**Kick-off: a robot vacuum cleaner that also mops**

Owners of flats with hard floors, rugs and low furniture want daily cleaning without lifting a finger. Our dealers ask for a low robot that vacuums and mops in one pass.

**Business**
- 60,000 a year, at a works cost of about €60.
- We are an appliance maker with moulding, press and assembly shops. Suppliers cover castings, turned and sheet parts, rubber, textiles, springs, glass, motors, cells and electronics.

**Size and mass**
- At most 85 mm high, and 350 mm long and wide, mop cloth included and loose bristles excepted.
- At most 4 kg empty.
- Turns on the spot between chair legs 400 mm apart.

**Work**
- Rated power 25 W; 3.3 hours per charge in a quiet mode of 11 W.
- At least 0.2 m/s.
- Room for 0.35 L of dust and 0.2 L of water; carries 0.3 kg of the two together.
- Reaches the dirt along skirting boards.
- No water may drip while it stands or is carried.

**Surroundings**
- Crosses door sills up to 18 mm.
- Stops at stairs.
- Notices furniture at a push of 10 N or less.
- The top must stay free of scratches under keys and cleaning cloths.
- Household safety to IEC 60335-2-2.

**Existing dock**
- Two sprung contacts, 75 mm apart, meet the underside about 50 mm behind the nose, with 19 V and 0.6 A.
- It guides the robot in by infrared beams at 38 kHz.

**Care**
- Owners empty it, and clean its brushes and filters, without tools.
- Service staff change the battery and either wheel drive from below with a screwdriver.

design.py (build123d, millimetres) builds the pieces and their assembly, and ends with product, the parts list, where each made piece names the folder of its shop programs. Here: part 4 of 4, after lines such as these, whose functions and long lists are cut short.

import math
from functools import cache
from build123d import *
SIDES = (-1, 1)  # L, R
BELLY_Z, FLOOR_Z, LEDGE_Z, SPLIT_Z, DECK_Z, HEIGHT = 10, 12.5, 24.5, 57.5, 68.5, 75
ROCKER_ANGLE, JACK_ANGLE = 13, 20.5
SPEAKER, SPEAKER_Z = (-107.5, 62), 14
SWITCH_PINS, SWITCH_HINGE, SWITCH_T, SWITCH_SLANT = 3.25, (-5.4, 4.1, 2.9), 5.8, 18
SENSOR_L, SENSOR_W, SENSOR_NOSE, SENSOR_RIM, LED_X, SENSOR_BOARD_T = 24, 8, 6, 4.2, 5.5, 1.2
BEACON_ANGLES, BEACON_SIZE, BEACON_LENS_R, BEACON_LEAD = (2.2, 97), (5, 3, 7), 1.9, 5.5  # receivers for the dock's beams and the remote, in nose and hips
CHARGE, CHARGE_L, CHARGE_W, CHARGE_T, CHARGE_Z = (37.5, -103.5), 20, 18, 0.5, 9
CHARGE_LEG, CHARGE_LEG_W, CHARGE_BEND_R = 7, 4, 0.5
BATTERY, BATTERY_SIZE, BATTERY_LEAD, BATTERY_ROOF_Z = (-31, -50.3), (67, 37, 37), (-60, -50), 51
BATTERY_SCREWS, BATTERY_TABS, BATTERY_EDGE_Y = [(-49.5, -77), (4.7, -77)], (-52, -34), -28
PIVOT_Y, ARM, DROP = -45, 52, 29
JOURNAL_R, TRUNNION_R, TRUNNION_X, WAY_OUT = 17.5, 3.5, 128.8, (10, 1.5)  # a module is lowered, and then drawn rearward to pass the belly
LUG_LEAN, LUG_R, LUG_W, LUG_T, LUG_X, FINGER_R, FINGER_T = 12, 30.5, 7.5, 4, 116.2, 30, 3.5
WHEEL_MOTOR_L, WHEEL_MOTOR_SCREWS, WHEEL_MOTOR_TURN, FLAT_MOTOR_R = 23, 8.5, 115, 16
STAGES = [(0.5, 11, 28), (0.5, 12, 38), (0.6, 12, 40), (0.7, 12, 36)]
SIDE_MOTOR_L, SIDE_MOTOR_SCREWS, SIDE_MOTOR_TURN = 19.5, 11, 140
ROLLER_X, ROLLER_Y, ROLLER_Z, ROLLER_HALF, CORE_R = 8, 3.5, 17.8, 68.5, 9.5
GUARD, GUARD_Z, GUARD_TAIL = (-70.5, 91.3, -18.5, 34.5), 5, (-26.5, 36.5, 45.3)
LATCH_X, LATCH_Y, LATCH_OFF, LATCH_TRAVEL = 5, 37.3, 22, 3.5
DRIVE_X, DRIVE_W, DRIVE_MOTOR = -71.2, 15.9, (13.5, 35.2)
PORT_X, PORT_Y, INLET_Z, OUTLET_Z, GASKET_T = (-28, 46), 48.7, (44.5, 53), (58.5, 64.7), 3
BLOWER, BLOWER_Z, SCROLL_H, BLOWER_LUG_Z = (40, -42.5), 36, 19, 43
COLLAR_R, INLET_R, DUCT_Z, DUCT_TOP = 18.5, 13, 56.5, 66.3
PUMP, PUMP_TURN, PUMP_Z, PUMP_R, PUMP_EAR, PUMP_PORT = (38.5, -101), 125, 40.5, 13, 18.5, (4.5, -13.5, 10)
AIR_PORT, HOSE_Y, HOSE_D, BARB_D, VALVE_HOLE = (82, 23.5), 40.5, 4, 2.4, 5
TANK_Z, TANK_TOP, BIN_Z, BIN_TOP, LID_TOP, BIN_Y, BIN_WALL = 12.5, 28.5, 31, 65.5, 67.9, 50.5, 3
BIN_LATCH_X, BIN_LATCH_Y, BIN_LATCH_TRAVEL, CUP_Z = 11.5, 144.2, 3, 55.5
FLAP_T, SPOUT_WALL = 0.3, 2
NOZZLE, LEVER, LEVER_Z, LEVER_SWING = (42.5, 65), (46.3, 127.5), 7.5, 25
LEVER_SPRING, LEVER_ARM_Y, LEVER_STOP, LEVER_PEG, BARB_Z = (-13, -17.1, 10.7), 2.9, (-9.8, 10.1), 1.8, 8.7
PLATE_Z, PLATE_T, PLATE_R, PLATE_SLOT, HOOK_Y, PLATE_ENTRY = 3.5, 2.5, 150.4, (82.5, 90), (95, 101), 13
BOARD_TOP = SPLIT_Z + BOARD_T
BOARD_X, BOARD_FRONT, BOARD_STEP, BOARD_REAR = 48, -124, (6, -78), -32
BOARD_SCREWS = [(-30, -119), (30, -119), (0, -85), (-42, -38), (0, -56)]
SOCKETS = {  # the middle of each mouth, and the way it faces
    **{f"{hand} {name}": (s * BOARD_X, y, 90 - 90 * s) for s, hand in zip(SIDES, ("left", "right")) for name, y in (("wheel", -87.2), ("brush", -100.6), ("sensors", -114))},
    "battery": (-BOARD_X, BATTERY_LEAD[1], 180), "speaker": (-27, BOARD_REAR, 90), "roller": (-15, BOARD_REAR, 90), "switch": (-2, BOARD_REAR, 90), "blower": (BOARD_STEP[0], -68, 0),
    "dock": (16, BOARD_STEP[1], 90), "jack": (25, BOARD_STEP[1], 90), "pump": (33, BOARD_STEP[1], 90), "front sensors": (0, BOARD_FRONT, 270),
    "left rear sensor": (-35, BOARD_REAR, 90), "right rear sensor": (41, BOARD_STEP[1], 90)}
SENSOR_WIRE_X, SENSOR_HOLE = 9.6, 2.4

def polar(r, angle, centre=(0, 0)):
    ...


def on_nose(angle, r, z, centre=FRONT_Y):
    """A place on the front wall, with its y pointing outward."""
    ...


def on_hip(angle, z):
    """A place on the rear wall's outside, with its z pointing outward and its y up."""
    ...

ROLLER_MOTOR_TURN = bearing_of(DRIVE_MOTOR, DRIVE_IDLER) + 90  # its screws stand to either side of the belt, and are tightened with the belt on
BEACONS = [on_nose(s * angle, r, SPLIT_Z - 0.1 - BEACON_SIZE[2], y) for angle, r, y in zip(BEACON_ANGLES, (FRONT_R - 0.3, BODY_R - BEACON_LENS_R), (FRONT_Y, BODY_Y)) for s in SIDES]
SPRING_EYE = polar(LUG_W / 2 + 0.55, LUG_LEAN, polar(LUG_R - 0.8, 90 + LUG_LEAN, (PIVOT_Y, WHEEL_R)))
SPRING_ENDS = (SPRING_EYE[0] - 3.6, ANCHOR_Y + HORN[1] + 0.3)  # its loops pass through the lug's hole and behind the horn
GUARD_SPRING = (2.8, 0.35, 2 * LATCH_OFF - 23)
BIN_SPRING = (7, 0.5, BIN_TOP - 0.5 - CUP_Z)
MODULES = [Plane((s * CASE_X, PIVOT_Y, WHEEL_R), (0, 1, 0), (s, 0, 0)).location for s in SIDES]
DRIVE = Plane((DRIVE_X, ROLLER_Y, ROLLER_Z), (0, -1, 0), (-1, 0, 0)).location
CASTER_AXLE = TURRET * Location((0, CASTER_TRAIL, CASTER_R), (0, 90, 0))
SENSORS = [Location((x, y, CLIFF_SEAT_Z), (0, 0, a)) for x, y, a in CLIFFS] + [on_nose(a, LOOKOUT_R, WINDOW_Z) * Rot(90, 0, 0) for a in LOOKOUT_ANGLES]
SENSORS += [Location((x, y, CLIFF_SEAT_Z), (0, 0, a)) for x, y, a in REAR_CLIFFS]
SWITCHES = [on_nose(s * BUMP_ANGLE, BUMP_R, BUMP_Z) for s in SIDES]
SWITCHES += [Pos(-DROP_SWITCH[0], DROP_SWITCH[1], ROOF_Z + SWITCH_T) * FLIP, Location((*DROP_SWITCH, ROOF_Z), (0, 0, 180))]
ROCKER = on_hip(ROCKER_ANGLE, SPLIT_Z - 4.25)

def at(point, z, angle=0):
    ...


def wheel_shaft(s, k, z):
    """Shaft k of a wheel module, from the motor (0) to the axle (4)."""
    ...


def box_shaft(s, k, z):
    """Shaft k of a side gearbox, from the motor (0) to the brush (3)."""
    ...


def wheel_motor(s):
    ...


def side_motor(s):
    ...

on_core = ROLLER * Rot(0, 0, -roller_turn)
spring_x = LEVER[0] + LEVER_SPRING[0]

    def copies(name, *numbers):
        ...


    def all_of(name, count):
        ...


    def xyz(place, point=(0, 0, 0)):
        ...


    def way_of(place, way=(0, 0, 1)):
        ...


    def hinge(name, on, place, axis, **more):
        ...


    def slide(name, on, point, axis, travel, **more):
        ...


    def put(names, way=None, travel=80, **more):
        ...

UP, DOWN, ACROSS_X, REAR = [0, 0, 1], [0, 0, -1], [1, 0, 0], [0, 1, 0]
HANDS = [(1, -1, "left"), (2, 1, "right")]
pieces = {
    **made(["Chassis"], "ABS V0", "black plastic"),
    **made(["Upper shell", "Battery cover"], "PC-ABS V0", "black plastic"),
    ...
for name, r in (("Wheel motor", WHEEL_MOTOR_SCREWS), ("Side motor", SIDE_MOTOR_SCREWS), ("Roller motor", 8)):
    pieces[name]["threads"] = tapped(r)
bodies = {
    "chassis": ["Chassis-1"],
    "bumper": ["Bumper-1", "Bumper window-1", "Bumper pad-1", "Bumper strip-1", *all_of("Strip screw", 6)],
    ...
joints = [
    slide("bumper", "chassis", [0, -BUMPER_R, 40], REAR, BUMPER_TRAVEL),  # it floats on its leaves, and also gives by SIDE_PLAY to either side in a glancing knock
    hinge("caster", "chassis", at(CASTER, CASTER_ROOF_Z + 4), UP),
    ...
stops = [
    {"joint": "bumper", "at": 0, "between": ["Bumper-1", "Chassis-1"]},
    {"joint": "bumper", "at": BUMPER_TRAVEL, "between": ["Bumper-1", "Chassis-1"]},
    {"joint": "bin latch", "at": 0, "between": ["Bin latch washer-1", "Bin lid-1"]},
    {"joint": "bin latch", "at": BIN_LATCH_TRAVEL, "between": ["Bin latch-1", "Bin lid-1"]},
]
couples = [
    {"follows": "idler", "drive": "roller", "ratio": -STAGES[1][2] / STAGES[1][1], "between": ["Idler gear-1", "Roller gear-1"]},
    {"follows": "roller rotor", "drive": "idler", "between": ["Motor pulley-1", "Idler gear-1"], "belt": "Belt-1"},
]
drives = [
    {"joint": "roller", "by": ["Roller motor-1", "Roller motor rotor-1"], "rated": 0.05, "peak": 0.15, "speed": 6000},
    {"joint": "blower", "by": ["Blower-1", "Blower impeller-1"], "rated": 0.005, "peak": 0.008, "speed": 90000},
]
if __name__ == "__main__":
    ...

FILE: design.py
    # The welds are ultrasonic, and their energy directors are left off; the filters stick in their seat by their foam
    joins = [
        ["Glass tape-1", "Upper shell-1", "glue"], ["Glass top-1", "Glass tape-1", "glue"], ["Battery pad-1", "Chassis-1", "glue"], ["Speaker-1", "Chassis-1", "glue"],
        ["Start switch-1", "Main board-1", "solder"], ["Bumper window-1", "Bumper-1", "glue"], ["Bumper pad-1", "Bumper-1", "glue"], ["Caster pin-1", "Caster turret-1", "snap"],
        ["Motor pulley-1", "Roller motor rotor-1", "press"], ["Idler pin-1", "Idler gear-1", "press"], ["Drive bearing outer ring-1", "Drive case-1", "press"],
        ["Roller gear-1", "Drive bearing inner ring-1", "press"], ["Roller plug-1", "Roller core-1", "press"], ["Roller pin-1", "Roller plug-1", "press"],
        ["Roller pin-1", "Cap bearing inner ring-1", "press"], ["Cap bearing outer ring-1", "Roller cap-1", "press"], ["Guard lip-1", "Guard-1", "glue"],
        ["Latch cover-1", "Guard-1", "weld"], ["Duct lid-1", "Duct-1", "weld"], ["Tank lid-1", "Tank-1", "weld"], ["Fill plug-1", "Tank lid-1", "snap"], ["Bin-1", "Tank lid-1", "rests"],
        ["Idler bush-1", "Drive case-1", "press"], ["Idler bush-2", "Drive lid-1", "press"], ["Caster stem-1", "Caster turret-1", "press"], ["Caster washer-1", "Caster stem-1", "press"],
        ["Air valve-1", "Tank-1", "snap"], ["Hose elbow-1", "Chassis-1", "press"], ["Hose-1", "Hose elbow-1", "press"], ["Hose-1", "Pump-1", "press"], ["Roller blade-1", "Roller core-1", "overmould"],
        ["Port gasket-1", "Brush chamber-1", "glue"], ["Inlet flap-1", "Bin-1", "glue"], ["Bin lid-1", "Bin-1", "snap"], ["Battery socket-1", "Chassis-1", "snap"], ["HEPA filter-1", "Bin lid-1", "press"], ["Foam filter-1", "Bin lid-1", "press"],
        *[[c, "Roller core-1", "press"] for c in all_of("Bristle row", 4)],
        *[[c, "Mop plate-1", "glue"] for c in all_of("Hook patch", 4)],
        *[[c, "Chassis-1", "glue"] for c in all_of("Sensor holder", 9) + all_of("Dock receiver", 4) + all_of("Charging pad", 2)],
        *[[f"Infrared {kind}-{n}", f"Sensor board-{n}", "solder"] for n in range(1, 10) for kind in ("emitter", "receiver")],
    ]
    followers = []
    springs = [
        {"copy": "Guard spring-1", "from": ["left guard latch", [LATCH_X - GUARD_SPRING[2] / 2, LATCH_Y, FLOOR_Z + 1.5]], "to": ["right guard latch", [LATCH_X + GUARD_SPRING[2] / 2, LATCH_Y, FLOOR_Z + 1.5]]},
        {"copy": "Bin spring-1", "from": ["cassette", [0, BIN_LATCH_Y, CUP_Z]], "to": ["bin latch", [0, BIN_LATCH_Y, CUP_Z + BIN_SPRING[2]]]},
    ]
    order = [
        put("Chassis-1"), put(all_of("Charging pad", 2), DOWN), put("Speaker-1", UP), put(["Battery pad-1", "Battery socket-1"], DOWN),
        {"group": "caster", "steps": [put("Caster roller-1"), put("Caster pin-1", way_of(CASTER_AXLE), 30), put("Caster turret-1", UP, 40), put("Caster stem-1", UP)]},
        put("@caster", DOWN), put("Caster washer-1", UP), put("Hose elbow-1", [0, -1, 0], 12),
    ]
    for n, place in enumerate(SENSORS, 1):
        order += [{"group": f"sensor {n}", "steps": [put(f"Sensor board-{n}"), put([f"Infrared emitter-{n}", f"Infrared receiver-{n}"], way_of(place, DOWN), 15),
                                                     put(f"Sensor holder-{n}", way_of(place, DOWN), 20), put(f"Sensor screw-{n}", way_of(place), 15)]}]
    order += [put([f"@sensor {n}" for n in (1, 2, 3, 8, 9)], UP)]

    for n, s, hand in HANDS:
        out, inward = [s, 0, 0], [-s, 0, 0]
        three, two = (3 * n - 2, 3 * n - 1, 3 * n), (2 * n - 1, 2 * n)
        case, lid, housing, box, core = [f"{name} {hand}-1" for name in ("Gear case", "Gear lid", "Wheel housing", "Side gearbox", "Brush core")]
        wheel_train = [f"{name}-{n}" for name in ("Motor pinion", "First gear", "Second gear", "Third gear", "Axle gear")]
        brush_train = [f"{name}-{n + 2}" for name in ("Motor pinion", "First gear", "Second gear")] + [f"Brush gear-{n}"]
        wheel_names = [f"{hand} wheel rotor", *[f"{hand} wheel gear {k}" for k in (1, 2, 3)], f"{hand} wheel"]
        brush_names = [f"{hand} brush rotor", *[f"{hand} brush gear {k}" for k in (1, 2)], f"{hand} brush"]
        bodies[f"{hand} arm"] = [case, lid, f"Wheel motor-{n}", f"Axle bearing outer ring-{n}", *copies("Case screw", *three), *copies("Gear pin", *three), *copies("Wheel motor screw", *two)]
        bodies.update({name: [gear] for name, gear in zip(wheel_names + brush_names, wheel_train + brush_train)})
        bodies[f"{hand} wheel rotor"] += [f"Wheel motor rotor-{n}"]
        bodies[f"{hand} wheel"] += [f"{name}-{n}" for name in ("Axle", "Axle bearing inner ring", "Wheel hub", "Tyre")]
        bodies[f"{hand} brush rotor"] += [f"Side motor rotor-{n}"]
        bodies[f"{hand} brush"] += [core, f"Brush arms-{n}", *copies("Bristle tuft", *three)]
        bodies.update({f"{hand} bump switch": [f"Microswitch lever-{n}"], f"{hand} drop switch": [f"Microswitch lever-{n + 2}"], f"{hand} guard latch": [f"Guard latch-{n}"], f"{hand} mop lever": [f"Mop lever {hand}-1"]})
        joints += [hinge(f"{hand} arm", "chassis", MODULES[n - 1], [-1, 0, 0], range=[0, DROP], lifted=True)]
        joints += [hinge(name, f"{hand} arm", wheel_shaft(s, k, 5), ACROSS_X) for k, name in enumerate(wheel_names)]
        joints += [hinge(name, "chassis", box_shaft(s, k, 28), UP) for k, name in enumerate(brush_names)]
        for kind, place, presser in (("bump", SWITCHES[n - 1], "Bumper-1"), ("drop", SWITCHES[n + 1], lid)):
            joints += [hinge(f"{hand} {kind} switch", "chassis", place * Pos(*SWITCH_HINGE), way_of(place, DOWN), range=[0, SWITCH_SLANT - 1])]
            followers += [{"joint": f"{hand} {kind} switch", "between": [bodies[f"{hand} {kind} switch"][0], presser], "toward": -1}]
        joints += [slide(f"{hand} guard latch", "chassis", [LATCH_X + s * LATCH_OFF, LATCH_Y, FLOOR_Z], inward, LATCH_TRAVEL),
                   hinge(f"{hand} mop lever", "cassette", at((s * LEVER[0], LEVER[1]), LEVER_Z + 2), [0, 0, s], range=[0, LEVER_SWING])]
        stops += [{"joint": f"{hand} arm", "at": angle, "between": [lid, housing]} for angle in (0, DROP)]
        stops += [{"joint": f"{hand} guard latch", "at": end, "between": [f"Guard latch-{n}", "Guard-1"]} for end in (0, LATCH_TRAVEL)]
        stops += [{"joint": f"{hand} mop lever", "at": end, "between": [f"Mop lever {hand}-1", "Tank-1"]} for end in (0, LEVER_SWING)]
        for names, train in ((wheel_names, wheel_train), (brush_names, brush_train)):
            couples += [{"follows": names[k], "drive": names[k + 1], "ratio": -STAGES[k][2] / STAGES[k][1], "between": train[k:k + 2]} for k in reversed(range(len(names) - 1))]
        drives += [{"joint": f"{hand} wheel", "by": [f"Wheel motor-{n}", f"Wheel motor rotor-{n}"], "rated": 0.2, "peak": 0.35, "speed": 480},
                   {"joint": f"{hand} brush", "by": [f"Side motor-{n}", f"Side motor rotor-{n}"], "rated": 0.035, "peak": 0.08, "speed": 1200}]
        springs += [{"copy": f"Wheel spring-{n}", "from": [f"{hand} arm", [s * LUG_X, SPRING_ENDS[0], SPRING_EYE[1]]], "to": ["chassis", [s * LUG_X, SPRING_ENDS[1], SPRING_EYE[1]]]},
                    {"copy": f"Lever spring-{n}", "from": ["cassette", [s * spring_x, LEVER[1] + LEVER_SPRING[1], LEVER_SPRING[2]]], "to": [f"{hand} mop lever", [s * spring_x, LEVER[1] + LEVER_ARM_Y, LEVER_SPRING[2]]]}]
        joins += [[a, b, "press"] for a, b in [
            (wheel_train[0], f"Wheel motor rotor-{n}"), (brush_train[0], f"Side motor rotor-{n}"), (f"Axle gear-{n}", f"Axle-{n}"), (f"Wheel hub-{n}", f"Axle-{n}"),
            (f"Axle bearing inner ring-{n}", f"Axle-{n}"), (f"Axle bearing outer ring-{n}", case),
            *[(pin, case) for pin in copies("Gear pin", *three)], *[(pin, box) for pin in copies("Side gear pin", *two)]]]
        joins += [[core, f"Brush gear-{n}", "snap"]]
        joins += [[f"Guard latch-{n}", "Chassis-1", "snap"], [f"Mop lever {hand}-1", "Mop plate-1", "snap"]]
        joins += [[f"Tyre-{n}", f"Wheel hub-{n}", "overmould"], [f"Water valve-{n}", "Tank-1", "snap"], *[[f"Brush arms-{n}", c, "overmould"] for c in [core, *copies("Bristle tuft", *three)]]]
        order += [
            {"group": f"{hand} tyre", "steps": [put(f"Wheel hub-{n}"), put(f"Tyre-{n}", out)]},
            {"group": f"{hand} module", "steps": [
                put(case), put(copies("Gear pin", *three), out), put([f"Axle bearing inner ring-{n}", f"Axle bearing outer ring-{n}"], inward), put([f"Wheel motor-{n}", f"Wheel motor rotor-{n}"], inward),
                put(copies("Wheel motor screw", *two), out), put(wheel_train[0], out), put(f"Axle-{n}", inward), put([wheel_train[1], wheel_train[3]], out), put([wheel_train[2], wheel_train[4]], out),
                put(lid, out), put(copies("Case screw", *three), out), put(f"@{hand} tyre", inward)]},
            put(housing, UP), put(copies("Housing screw", *three), UP), put([f"Microswitch-{n + 2}", f"Microswitch lever-{n + 2}"], UP), put(f"Switch screw-{n + 2}", UP),
            put(f"Wheel spring-{n}", DOWN), put(f"@{hand} module", path=[[0, 0, -WAY_OUT[0]], [0, WAY_OUT[1], 0], [0, 0, -70]]),
            put(f"Wheel cover {hand}-1", DOWN), put(copies("Cover screw", 2 * n + 1, 2 * n + 2), DOWN), put(f"Ear screw-{n}", DOWN),
            {"group": f"{hand} side motor", "steps": [put(f"Side lid {hand}-1"), put([f"Side motor-{n}", f"Side motor rotor-{n}"], UP), put(copies("Side motor screw", *two), DOWN), put(brush_train[0], DOWN)]},
            {"group": f"{hand} gearbox", "steps": [put(box), put(copies("Side gear pin", *two), UP), *[put(gear, UP) for gear in brush_train[:0:-1]], put(f"@{hand} side motor", UP)]},
            put(f"Dust washer-{n}", UP), put(f"@{hand} gearbox", UP), put(copies("Gearbox screw", *two), UP), put([f"Microswitch-{n}", f"Microswitch lever-{n}"], UP), put(f"Switch screw-{n}", UP),
            {"group": f"{hand} brush", "steps": [put(core), put(f"Brush arms-{n}", DOWN), *[put(c, way_of(box_shaft(s, 3, 0) * Rot(0, 0, 120 * k), ACROSS_X)) for k, c in enumerate(copies("Bristle tuft", *three))]]},
        ]

    LEFT, RIGHT, FRONT = [-1, 0, 0], [1, 0, 0], [0, -1, 0]
    order += [
        {"group": "idler", "steps": [put("Idler gear-1"), put("Idler pin-1", LEFT)]}, {"group": "drive lid", "steps": [put("Drive lid-1"), put("Idler bush-2", RIGHT)]},
        {"group": "cleaning head", "steps": [
            put("Drive case-1"), put("Idler bush-1", LEFT), put(["Drive bearing inner ring-1", "Drive bearing outer ring-1"], RIGHT), put(["Roller motor-1", "Roller motor rotor-1"], RIGHT),
            put(all_of("Roller motor screw", 2), LEFT), put("Roller gear-1", LEFT), put("@idler", LEFT), put("Belt-1", LEFT), put("Motor pulley-1", LEFT), put("@drive lid", LEFT),
            put(all_of("Drive lid screw", 3), LEFT), put("Brush chamber-1", RIGHT), put(all_of("Drive case screw", 2), LEFT)]},
        put("@cleaning head", UP), put(all_of("Chamber screw", 4), UP),
        put(all_of("Blower mount", 2), UP), put(["Blower-1", "Blower impeller-1"], UP), put(all_of("Blower screw", 2), UP), put("Blower seal-1", UP),
        {"group": "duct", "steps": [put("Duct-1"), put("Duct lid-1", UP)]}, put("@duct", UP), put(all_of("Duct screw", 2), UP), put("Port gasket-1", REAR),
        put("Pump-1", UP), put(all_of("Pump screw", 2), UP), put("Hose-1", UP),
        put([f"@sensor {n}" for n in (4, 5, 6, 7)], UP), put(all_of("Dock receiver", 4), UP), put(all_of("Leaf spring", 2), UP), put(all_of("Leaf screw", 2), UP), put(["Power switch-1", "Power switch rocker-1"], UP), put("Charging jack-1", UP),
        {"group": "board", "steps": [put("Main board-1"), put(["Start switch-1", "Start switch plunger-1"], UP)]}, put("@board", UP), put(all_of("Board screw", len(BOARD_SCREWS)), UP),
        {"group": "bin lid", "steps": [put("Bin lid-1"), put("Bin spring-1", UP), put("Bin latch-1", UP), put("Bin latch washer-1", DOWN), put("Bin latch screw-1", DOWN), put("HEPA filter-1", DOWN), put("Foam filter-1", DOWN)]},
        {"group": "bin", "steps": [put("Bin-1"), put("Inlet flap-1", REAR, 20), put("@bin lid", UP)]},
        {"group": "cassette", "steps": [
            put("Tank-1"), put(all_of("Water valve", 2), UP), put("Air valve-1", FRONT), put("Tank lid-1", UP), put("Fill plug-1", UP),
            put(["Mop lever left-1", "Mop lever right-1"], DOWN), put(all_of("Lever spring", 2), DOWN), put(all_of("Lever washer", 2), DOWN), put(all_of("Lever screw", 2), DOWN), put("@bin", UP)]},
        put("@cassette", REAR, 130),
        put("Start button-1", UP), put("Upper shell-1", UP), put(all_of("Shell screw", 6), DOWN), put("Glass tape-1", UP), put("Glass top-1", UP),
        {"group": "bumper", "steps": [put("Bumper-1"), put("Bumper window-1", REAR), put("Bumper pad-1", FRONT)]}, put("@bumper", path=[[0, 0.5, 0], [0, 0, 80]]), put("Bumper strip-1", DOWN), put(all_of("Strip screw", 6), DOWN),
        put("Battery-1", DOWN), put("Battery cover-1", path=[[0, -4, -1.5], [0, 0, -60]], turn={"at": [0, BATTERY_EDGE_Y, FLOOR_Z], "axis": ACROSS_X, "angle": 20}), put(all_of("Cover screw", 2), DOWN),
        {"group": "roller cap", "steps": [put("Roller cap-1"), put(["Cap bearing inner ring-1", "Cap bearing outer ring-1"], LEFT)]},
        {"group": "roller", "steps": [put("Roller core-1"), put("Roller blade-1", RIGHT, 150), *[put(f"Bristle row-{k + 1}", way_of(on_core * Rot(0, 0, 45 + 90 * k), ACROSS_X)) for k in range(4)],
                                      put("Roller plug-1", RIGHT), put("Roller pin-1", RIGHT), put("@roller cap", RIGHT)]},
        put("@roller", path=[[4.1, 0, 0], [0, 0, -60]]),
        {"group": "guard", "steps": [put("Guard-1"), put("Guard lip-1", DOWN), put(all_of("Guard latch", 2), UP), put("Guard spring-1", UP), put("Latch cover-1", UP)]},
        put("@guard", path=[[0, 4, -1.5], [0, 0, -60]], turn={"at": [0, GUARD[2], FLOOR_Z], "axis": LEFT, "angle": 20}),
        put(["@left brush", "@right brush"], DOWN),
        {"group": "mop plate", "steps": [put("Mop plate-1"), put(all_of("Hook patch", 4), DOWN)]},
        put("@mop plate", path=[[0, -PLATE_ENTRY, 0], [0, 0, -30]]), put("Mop cloth-1", UP),
    ]

    LANE = BOARD_TOP + 2.5  # height of the sockets' mouths

    def plug(socket, pin=0, lead=6):
        """A cable's first two corners: in the socket, and straight ahead of it."""
        x, y, facing = SOCKETS[socket]
        mouth = polar(pin, facing + 90, (x, y))
        return [(*polar(-3, facing, mouth), LANE), (*polar(lead, facing, mouth), LANE)]

    def down_to(point, height=LANE):
        return [(point[0], point[1], height), point]

    def rim(angles, r, z):
        return [xyz(on_nose(a, r, z)) for a in angles]

    def sensor_pads(k):
        return xyz(SENSORS[k], (SENSOR_WIRE_X, 0, SENSOR_RIM + SENSOR_BOARD_T + 1))

    def beacon_leads(k):
        return xyz(BEACONS[k], (0, 1 - BEACON_LEAD, 1.2))

    def cable(d, colour, *corners, last=None):
        """It follows the corners, bent to a little over three diameters; from the last one it may hang free to a moving body."""
        points = [Vector(c) for c in corners]
        ways = [(b - a).normalized() for a, b in zip(points, points[1:])]
        through = [(points[0], ways[0])]
        for corner, a, b in zip(points[1:], ways, ways[1:]):
            cut = 3.3 * d * math.tan(math.radians(a.get_angle(b)) / 2)
            through += [(corner - a * cut, a), (corner + b * cut, b)]
        through += [(points[-1], ways[-1])]
        return {"d": d, "finish": f"{colour} rubber", "through": [["chassis", list(p), list(way)] for p, way in through] + ([last] if last else [])}

    def ribbon(d, colours, *corners, last=None):
        """Cores side by side. They leave the socket flat, and keep their order round each corner."""
        points = [Vector(c) for c in corners]
        ways = [(b - a).normalized() for a, b in zip(points, points[1:])]
        side, shifts = Vector(UP).cross(ways[0]), []
        for a, b in zip(ways[:1] + ways, ways + ways[-1:]):
            shifts.append(side - a * (side.dot(a + b) / a.dot(a + b)))
            side = shifts[-1] - b * shifts[-1].dot(b)
        steps = [(k - (len(colours) - 1) / 2) * d for k in range(len(colours))]
        ends = [last and [last[0], list(Vector(last[1]) + side * step), last[2]] for step in steps]
        return [cable(d, colour, *[p + shift * step for p, shift in zip(points, shifts)], last=end) for colour, step, end in zip(colours, steps, ends)]

    SENSOR_CORES, BEACON_CORES, BLOWER_CORES, WHEEL_CORES = ("red", "white", "black", "blue"), ("white", "black", "red"), ("red", "black", "blue", "yellow"), ("red", "black", "grey", "orange", "green", "yellow")

    # Rails: 14.4 V 5 A from the pack's 7 A contacts, through the 5 A fuse F1 and the 6 A power switch, on 7 A Micro-Fit plugs and 0.5 mm2 wire ("battery", "switch");
    # CHG 19 V 0.6 A from the pads ("dock") or the jack ("jack"), to the charger; 3.3 V 0.6 A from the step-down U2, which two diodes feed from the pack or from CHG, so that a flat pack is charged too.
    # Amperes, in the quiet mode / at full suction / at peak: 0.75 / 1.7 / 3.95 in all, of which the board and its sensors take 0.04 / 0.04 / 0.15.
    # Wheel motors (each 0.13 / 0.2 / 0.5, their limit): H-bridges U3 and U4; their Hall encoders on 3.3 V. One six-core ribbon each, to "left wheel" and "right wheel".
    # Side motors (each 0.04 / 0.06 / 0.2) and roller motor (0.2 / 0.33 / 1.5): MOSFETs Q1 to Q3 with diodes and a shunt; a red and a black wire each, to "left brush", "right brush" and "roller".
    # Blower (0.16 / 0.8 / 0.8): its own driver, on 14.4 V, with PWM and speed pulse; four cores to "blower". Speaker: amplifier U7, two wires to "speaker".
    # Pump (0.1 while it doses, a tenth of the time; it stands when the robot does): MOSFET Q7 with a diode, two wires to "pump".
    # Nine infrared sensors: four cores each, the rear two to sockets of their own. MOSFET Q6 pulses their emitters, and the controller takes each dark reading off the lit one.
    # Four dock receivers: three cores each; bump and wheel-drop switches: two wires each; all to the controller's inputs, through the three "sensors" sockets.
    # No brakes: the bridges short the motors. The power switch cuts all drives, and a wheel-drop switch stops them.
    # Each harness has a keyed plug at the board and is tied down with tape and hot melt; plugs and ties are left off
    cables = [cable(d, colour, *plug("battery", pin, 12), (BATTERY_LEAD[0], BATTERY_LEAD[1] - pin, BATTERY_ROOF_Z + 5)) for pin, d, colour in ((-3, 1.6, "black"), (0, 1.2, "white"), (3, 1.6, "red"))]
    cables += [*ribbon(0.9, BLOWER_CORES, *plug("blower", 0, 6.5), (12.5, -68, 33), (BLOWER[0] - 23, BLOWER[1] - 13, 33), (BLOWER[0] - 23, BLOWER[1] - 6, 33)),
               *ribbon(0.6, SENSOR_CORES, *plug("front sensors", 0, 7), (0, -131, 46), *down_to(sensor_pads(0), 38)),
               *ribbon(0.6, SENSOR_CORES, *plug("left rear sensor", 0, 3.5), (-30, -24, LANE), (-30, 18, LANE), (-30, 27, 65), (-30, 34.5, 65), (-124, 34.5, 65), (-124, 34.5, 37), sensor_pads(7)),
               *ribbon(0.6, SENSOR_CORES, *plug("right rear sensor", 0, 6), (72.5, -72, LANE), (72.5, 34.5, LANE), (124, 34.5, LANE), (124, 34.5, 37), sensor_pads(8))]
    for s, colour, other in zip(SIDES, ("red", "black"), ("black", "red")):
        terminal = xyz(DRIVE * at(DRIVE_MOTOR, 0, ROLLER_MOTOR_TURN), (s * 9.1, 0, -40.2))
        tab, pole = xyz(ROCKER, (2.5 + 2.5 * s, 1.4, -14.5)), xyz(on_hip(JACK_ANGLE, SPLIT_Z - 4.55), (2.5 * s, 0, -13))
        pump, leg = (PUMP[0] + 1.5 * s, PUMP[1] + 14.5, PUMP_Z - 19), (s * CHARGE[0], CHARGE[1] + (CHARGE_W - CHARGE_T) / 2, CHARGE_Z + CHARGE_LEG - 1)
        dock = SOCKETS["dock"][0] + s
        to_leg = [(dock, -73, 52.5), (dock, -93, 52.5), *down_to(leg, 52.5)] if s < 0 else [(dock, -73, 24), (34, -82.5, 24), (34, -82.5, leg[2]), leg]
        cables += [
            cable(1.1, colour, *plug("roller", s, terminal[1] - BOARD_REAR), terminal),
            cable(0.9, colour, *plug("speaker", s, 64 - s), (SPEAKER[0] - s, 32 - s, LANE), *down_to((SPEAKER[0] - s, SPEAKER[1], SPEAKER_Z + 4))),
            cable(1.1, other, *plug("dock", -s, 5), *to_leg),
            cable(1.6, "red", *plug("switch", 1.5 * s), (SOCKETS["switch"][0] - 1.5 * s, BOARD_REAR + 6, 50), (SOCKETS["switch"][0] - 1.5 * s, -4 + s, 50), (77 - s, -4 + s, 50), (77 - s, 20, LANE),
                  (77 - s, 31 + s, LANE), (tab[0], 31 + s, LANE), tab),
            cable(1.1, colour, *plug("jack", s, 9.5 + 0.7 * s), (69 - s, -68.5 + 0.7 * s, LANE), (69 - s, 38 + s, LANE), (112, 38 + s, LANE), (pole[0] - 6, pole[1] - 5, pole[2]), pole),
            cable(0.8, other, *plug("pump", -s, 4), (SOCKETS["pump"][0] + s, BOARD_STEP[1] + 4, SPLIT_Z - 1.5), *down_to(pump, SPLIT_Z - 1.5))]
    for n, s, hand in HANDS:
        socket = xyz(wheel_motor(s), (0, 12.9, -WHEEL_MOTOR_L - 3.9))
        lookout = sensor_pads(4 + (s > 0))
        cables += [
            *ribbon(0.8, WHEEL_CORES, *plug(f"{hand} wheel", 0, 9), (s * 73, -76, 65), (s * 73, -36, 65), (s * 80, -36, 65), last=[f"{hand} arm", socket, DOWN]),
            *ribbon(0.6, SENSOR_CORES, *plug("front sensors", 6 * s, 3), *down_to(lookout)),
            *ribbon(0.6, BEACON_CORES, *plug("front sensors", 3 * s, 5), *down_to(beacon_leads(n - 1))),
            *ribbon(0.6, BEACON_CORES, *plug(f"{hand} sensors", 0), *rim([s * a for a in (33, 45, 56, 64, 71)], 138.5, 65.6), (s * 134, -20, 65.6), (s * 134, 11, 65.6), (s * 141.5, 13, 65.6), *down_to(beacon_leads(n + 1), 65.6)),
            *ribbon(0.6, SENSOR_CORES, *plug(f"{hand} sensors", 4.5 * s), *rim((33 * s, 44 * s), 133, 63), *down_to(sensor_pads(3 if s < 0 else 6), 63)),
            *ribbon(0.6, SENSOR_CORES, *plug(f"{hand} sensors", 2.5 * s), *rim((33 * s, 45 * s), 136, 63), *rim((56 * s, 64 * s, 71 * s), 141.8, 63), (s * 138.3, -26, 63), *down_to(sensor_pads(n), 63))]
        for k, colour in zip(SIDES, ("red", "black")):
            terminal = xyz(side_motor(s), (0.66 * FLAT_MOTOR_R * k * s, 0, -SIDE_MOTOR_L - 2.9))
            contact = (2.54 * (k - 1), -4, SWITCH_T / 2)
            bump, drop = xyz(SWITCHES[n - 1], contact), xyz(SWITCHES[n + 1], (2.54 * (k + 1), *contact[1:]))
            cables += [
                cable(1, colour, *plug(f"{hand} brush", k * s, 4), (s * 60, -95.5 + k, LANE), terminal),
                cable(0.8, colour, *plug(f"{hand} sensors", s * (0.6 * k - 4)), *down_to((*bump[:2], bump[2] + 0.6))),
                cable(0.8, colour, *plug(f"{hand} sensors", s * (0.6 * k - 1)), *rim([s * a for a in (33, 45, 56, 64, 71)], 141 + 0.6 * k, 65.3), (s * (133 - k), -16 - k, 64.5), (drop[0], -16 - k, drop[2]), (drop[0], drop[1] + 1, drop[2]))]

    product = {
        "name": "Slim round robot vacuum cleaner and mop",
        "yearly": 60000,
        "pieces": pieces,
        "bodies": bodies,
        "joins": joins,
        "joints": joints,
        "stops": stops,
        "couples": couples,
        "followers": followers,
        "springs": springs,
        "bends": [[leaf, "Bumper-1"] for leaf in all_of("Leaf spring", 2)],
        "limbs": [{"name": "inlet flap", "of": "Inlet flap-1", "box": [[PORT_X[0] - 3, INLET_Z[0] - 2, -1], [PORT_X[1] + 3, INLET_Z[1] + 0.5, 1.5]], "at": [0, BIN_Y + BIN_WALL + FLAP_T / 2, INLET_Z[1] + 0.5], "axis": ACROSS_X, "range": [0, 70]}],
        "drives": drives,
        "tools": [{"on": "Tank-1", "at": [0, 96, AIR_PORT[1]], "payload_kg": 0.3}],  # water and dust
        "rolls": {"along": FRONT, "wheels": [["left wheel", "Tyre-1"], ["right wheel", "Tyre-2"], ["caster roller", "Caster roller-1"]]},
        "cables": cables,
        "order": order,
        "beside": ["Mop cloth-1"],
        "show": [
            {"move": {"roll": 400, "left brush": 1440, "right brush": -1440, "roller": 2880, "blower": 7200}, "seconds": 3, "steady": True},
            {"move": {"bumper": 2.5}, "seconds": 0.3},
            {"move": {"bumper": 0, "roll": 250, "caster": 180, "left brush": 2160, "right brush": -2160, "roller": 4320, "blower": 10800}, "seconds": 1.7},
            {"move": {"bin latch": BIN_LATCH_TRAVEL}, "seconds": 0.3},
            {"move": {"cassette": 70}, "seconds": 1},
        ],
        "spec": {"size": [None, 310, HEIGHT], "grams": 3330, "volts": 14.4, "watts": 25, "run_hours": 3.3,  # 3.3 hours in its quiet mode of 11 W, and 1.5 at 25 W
                 "flows": [{"of": "air", "in": [ROLLER_X, ROLLER_Y + 14, 30], "out": [*BLOWER, DUCT_Z + 5], "open": {"inlet flap": 70}, "bore": 5}]},
    }
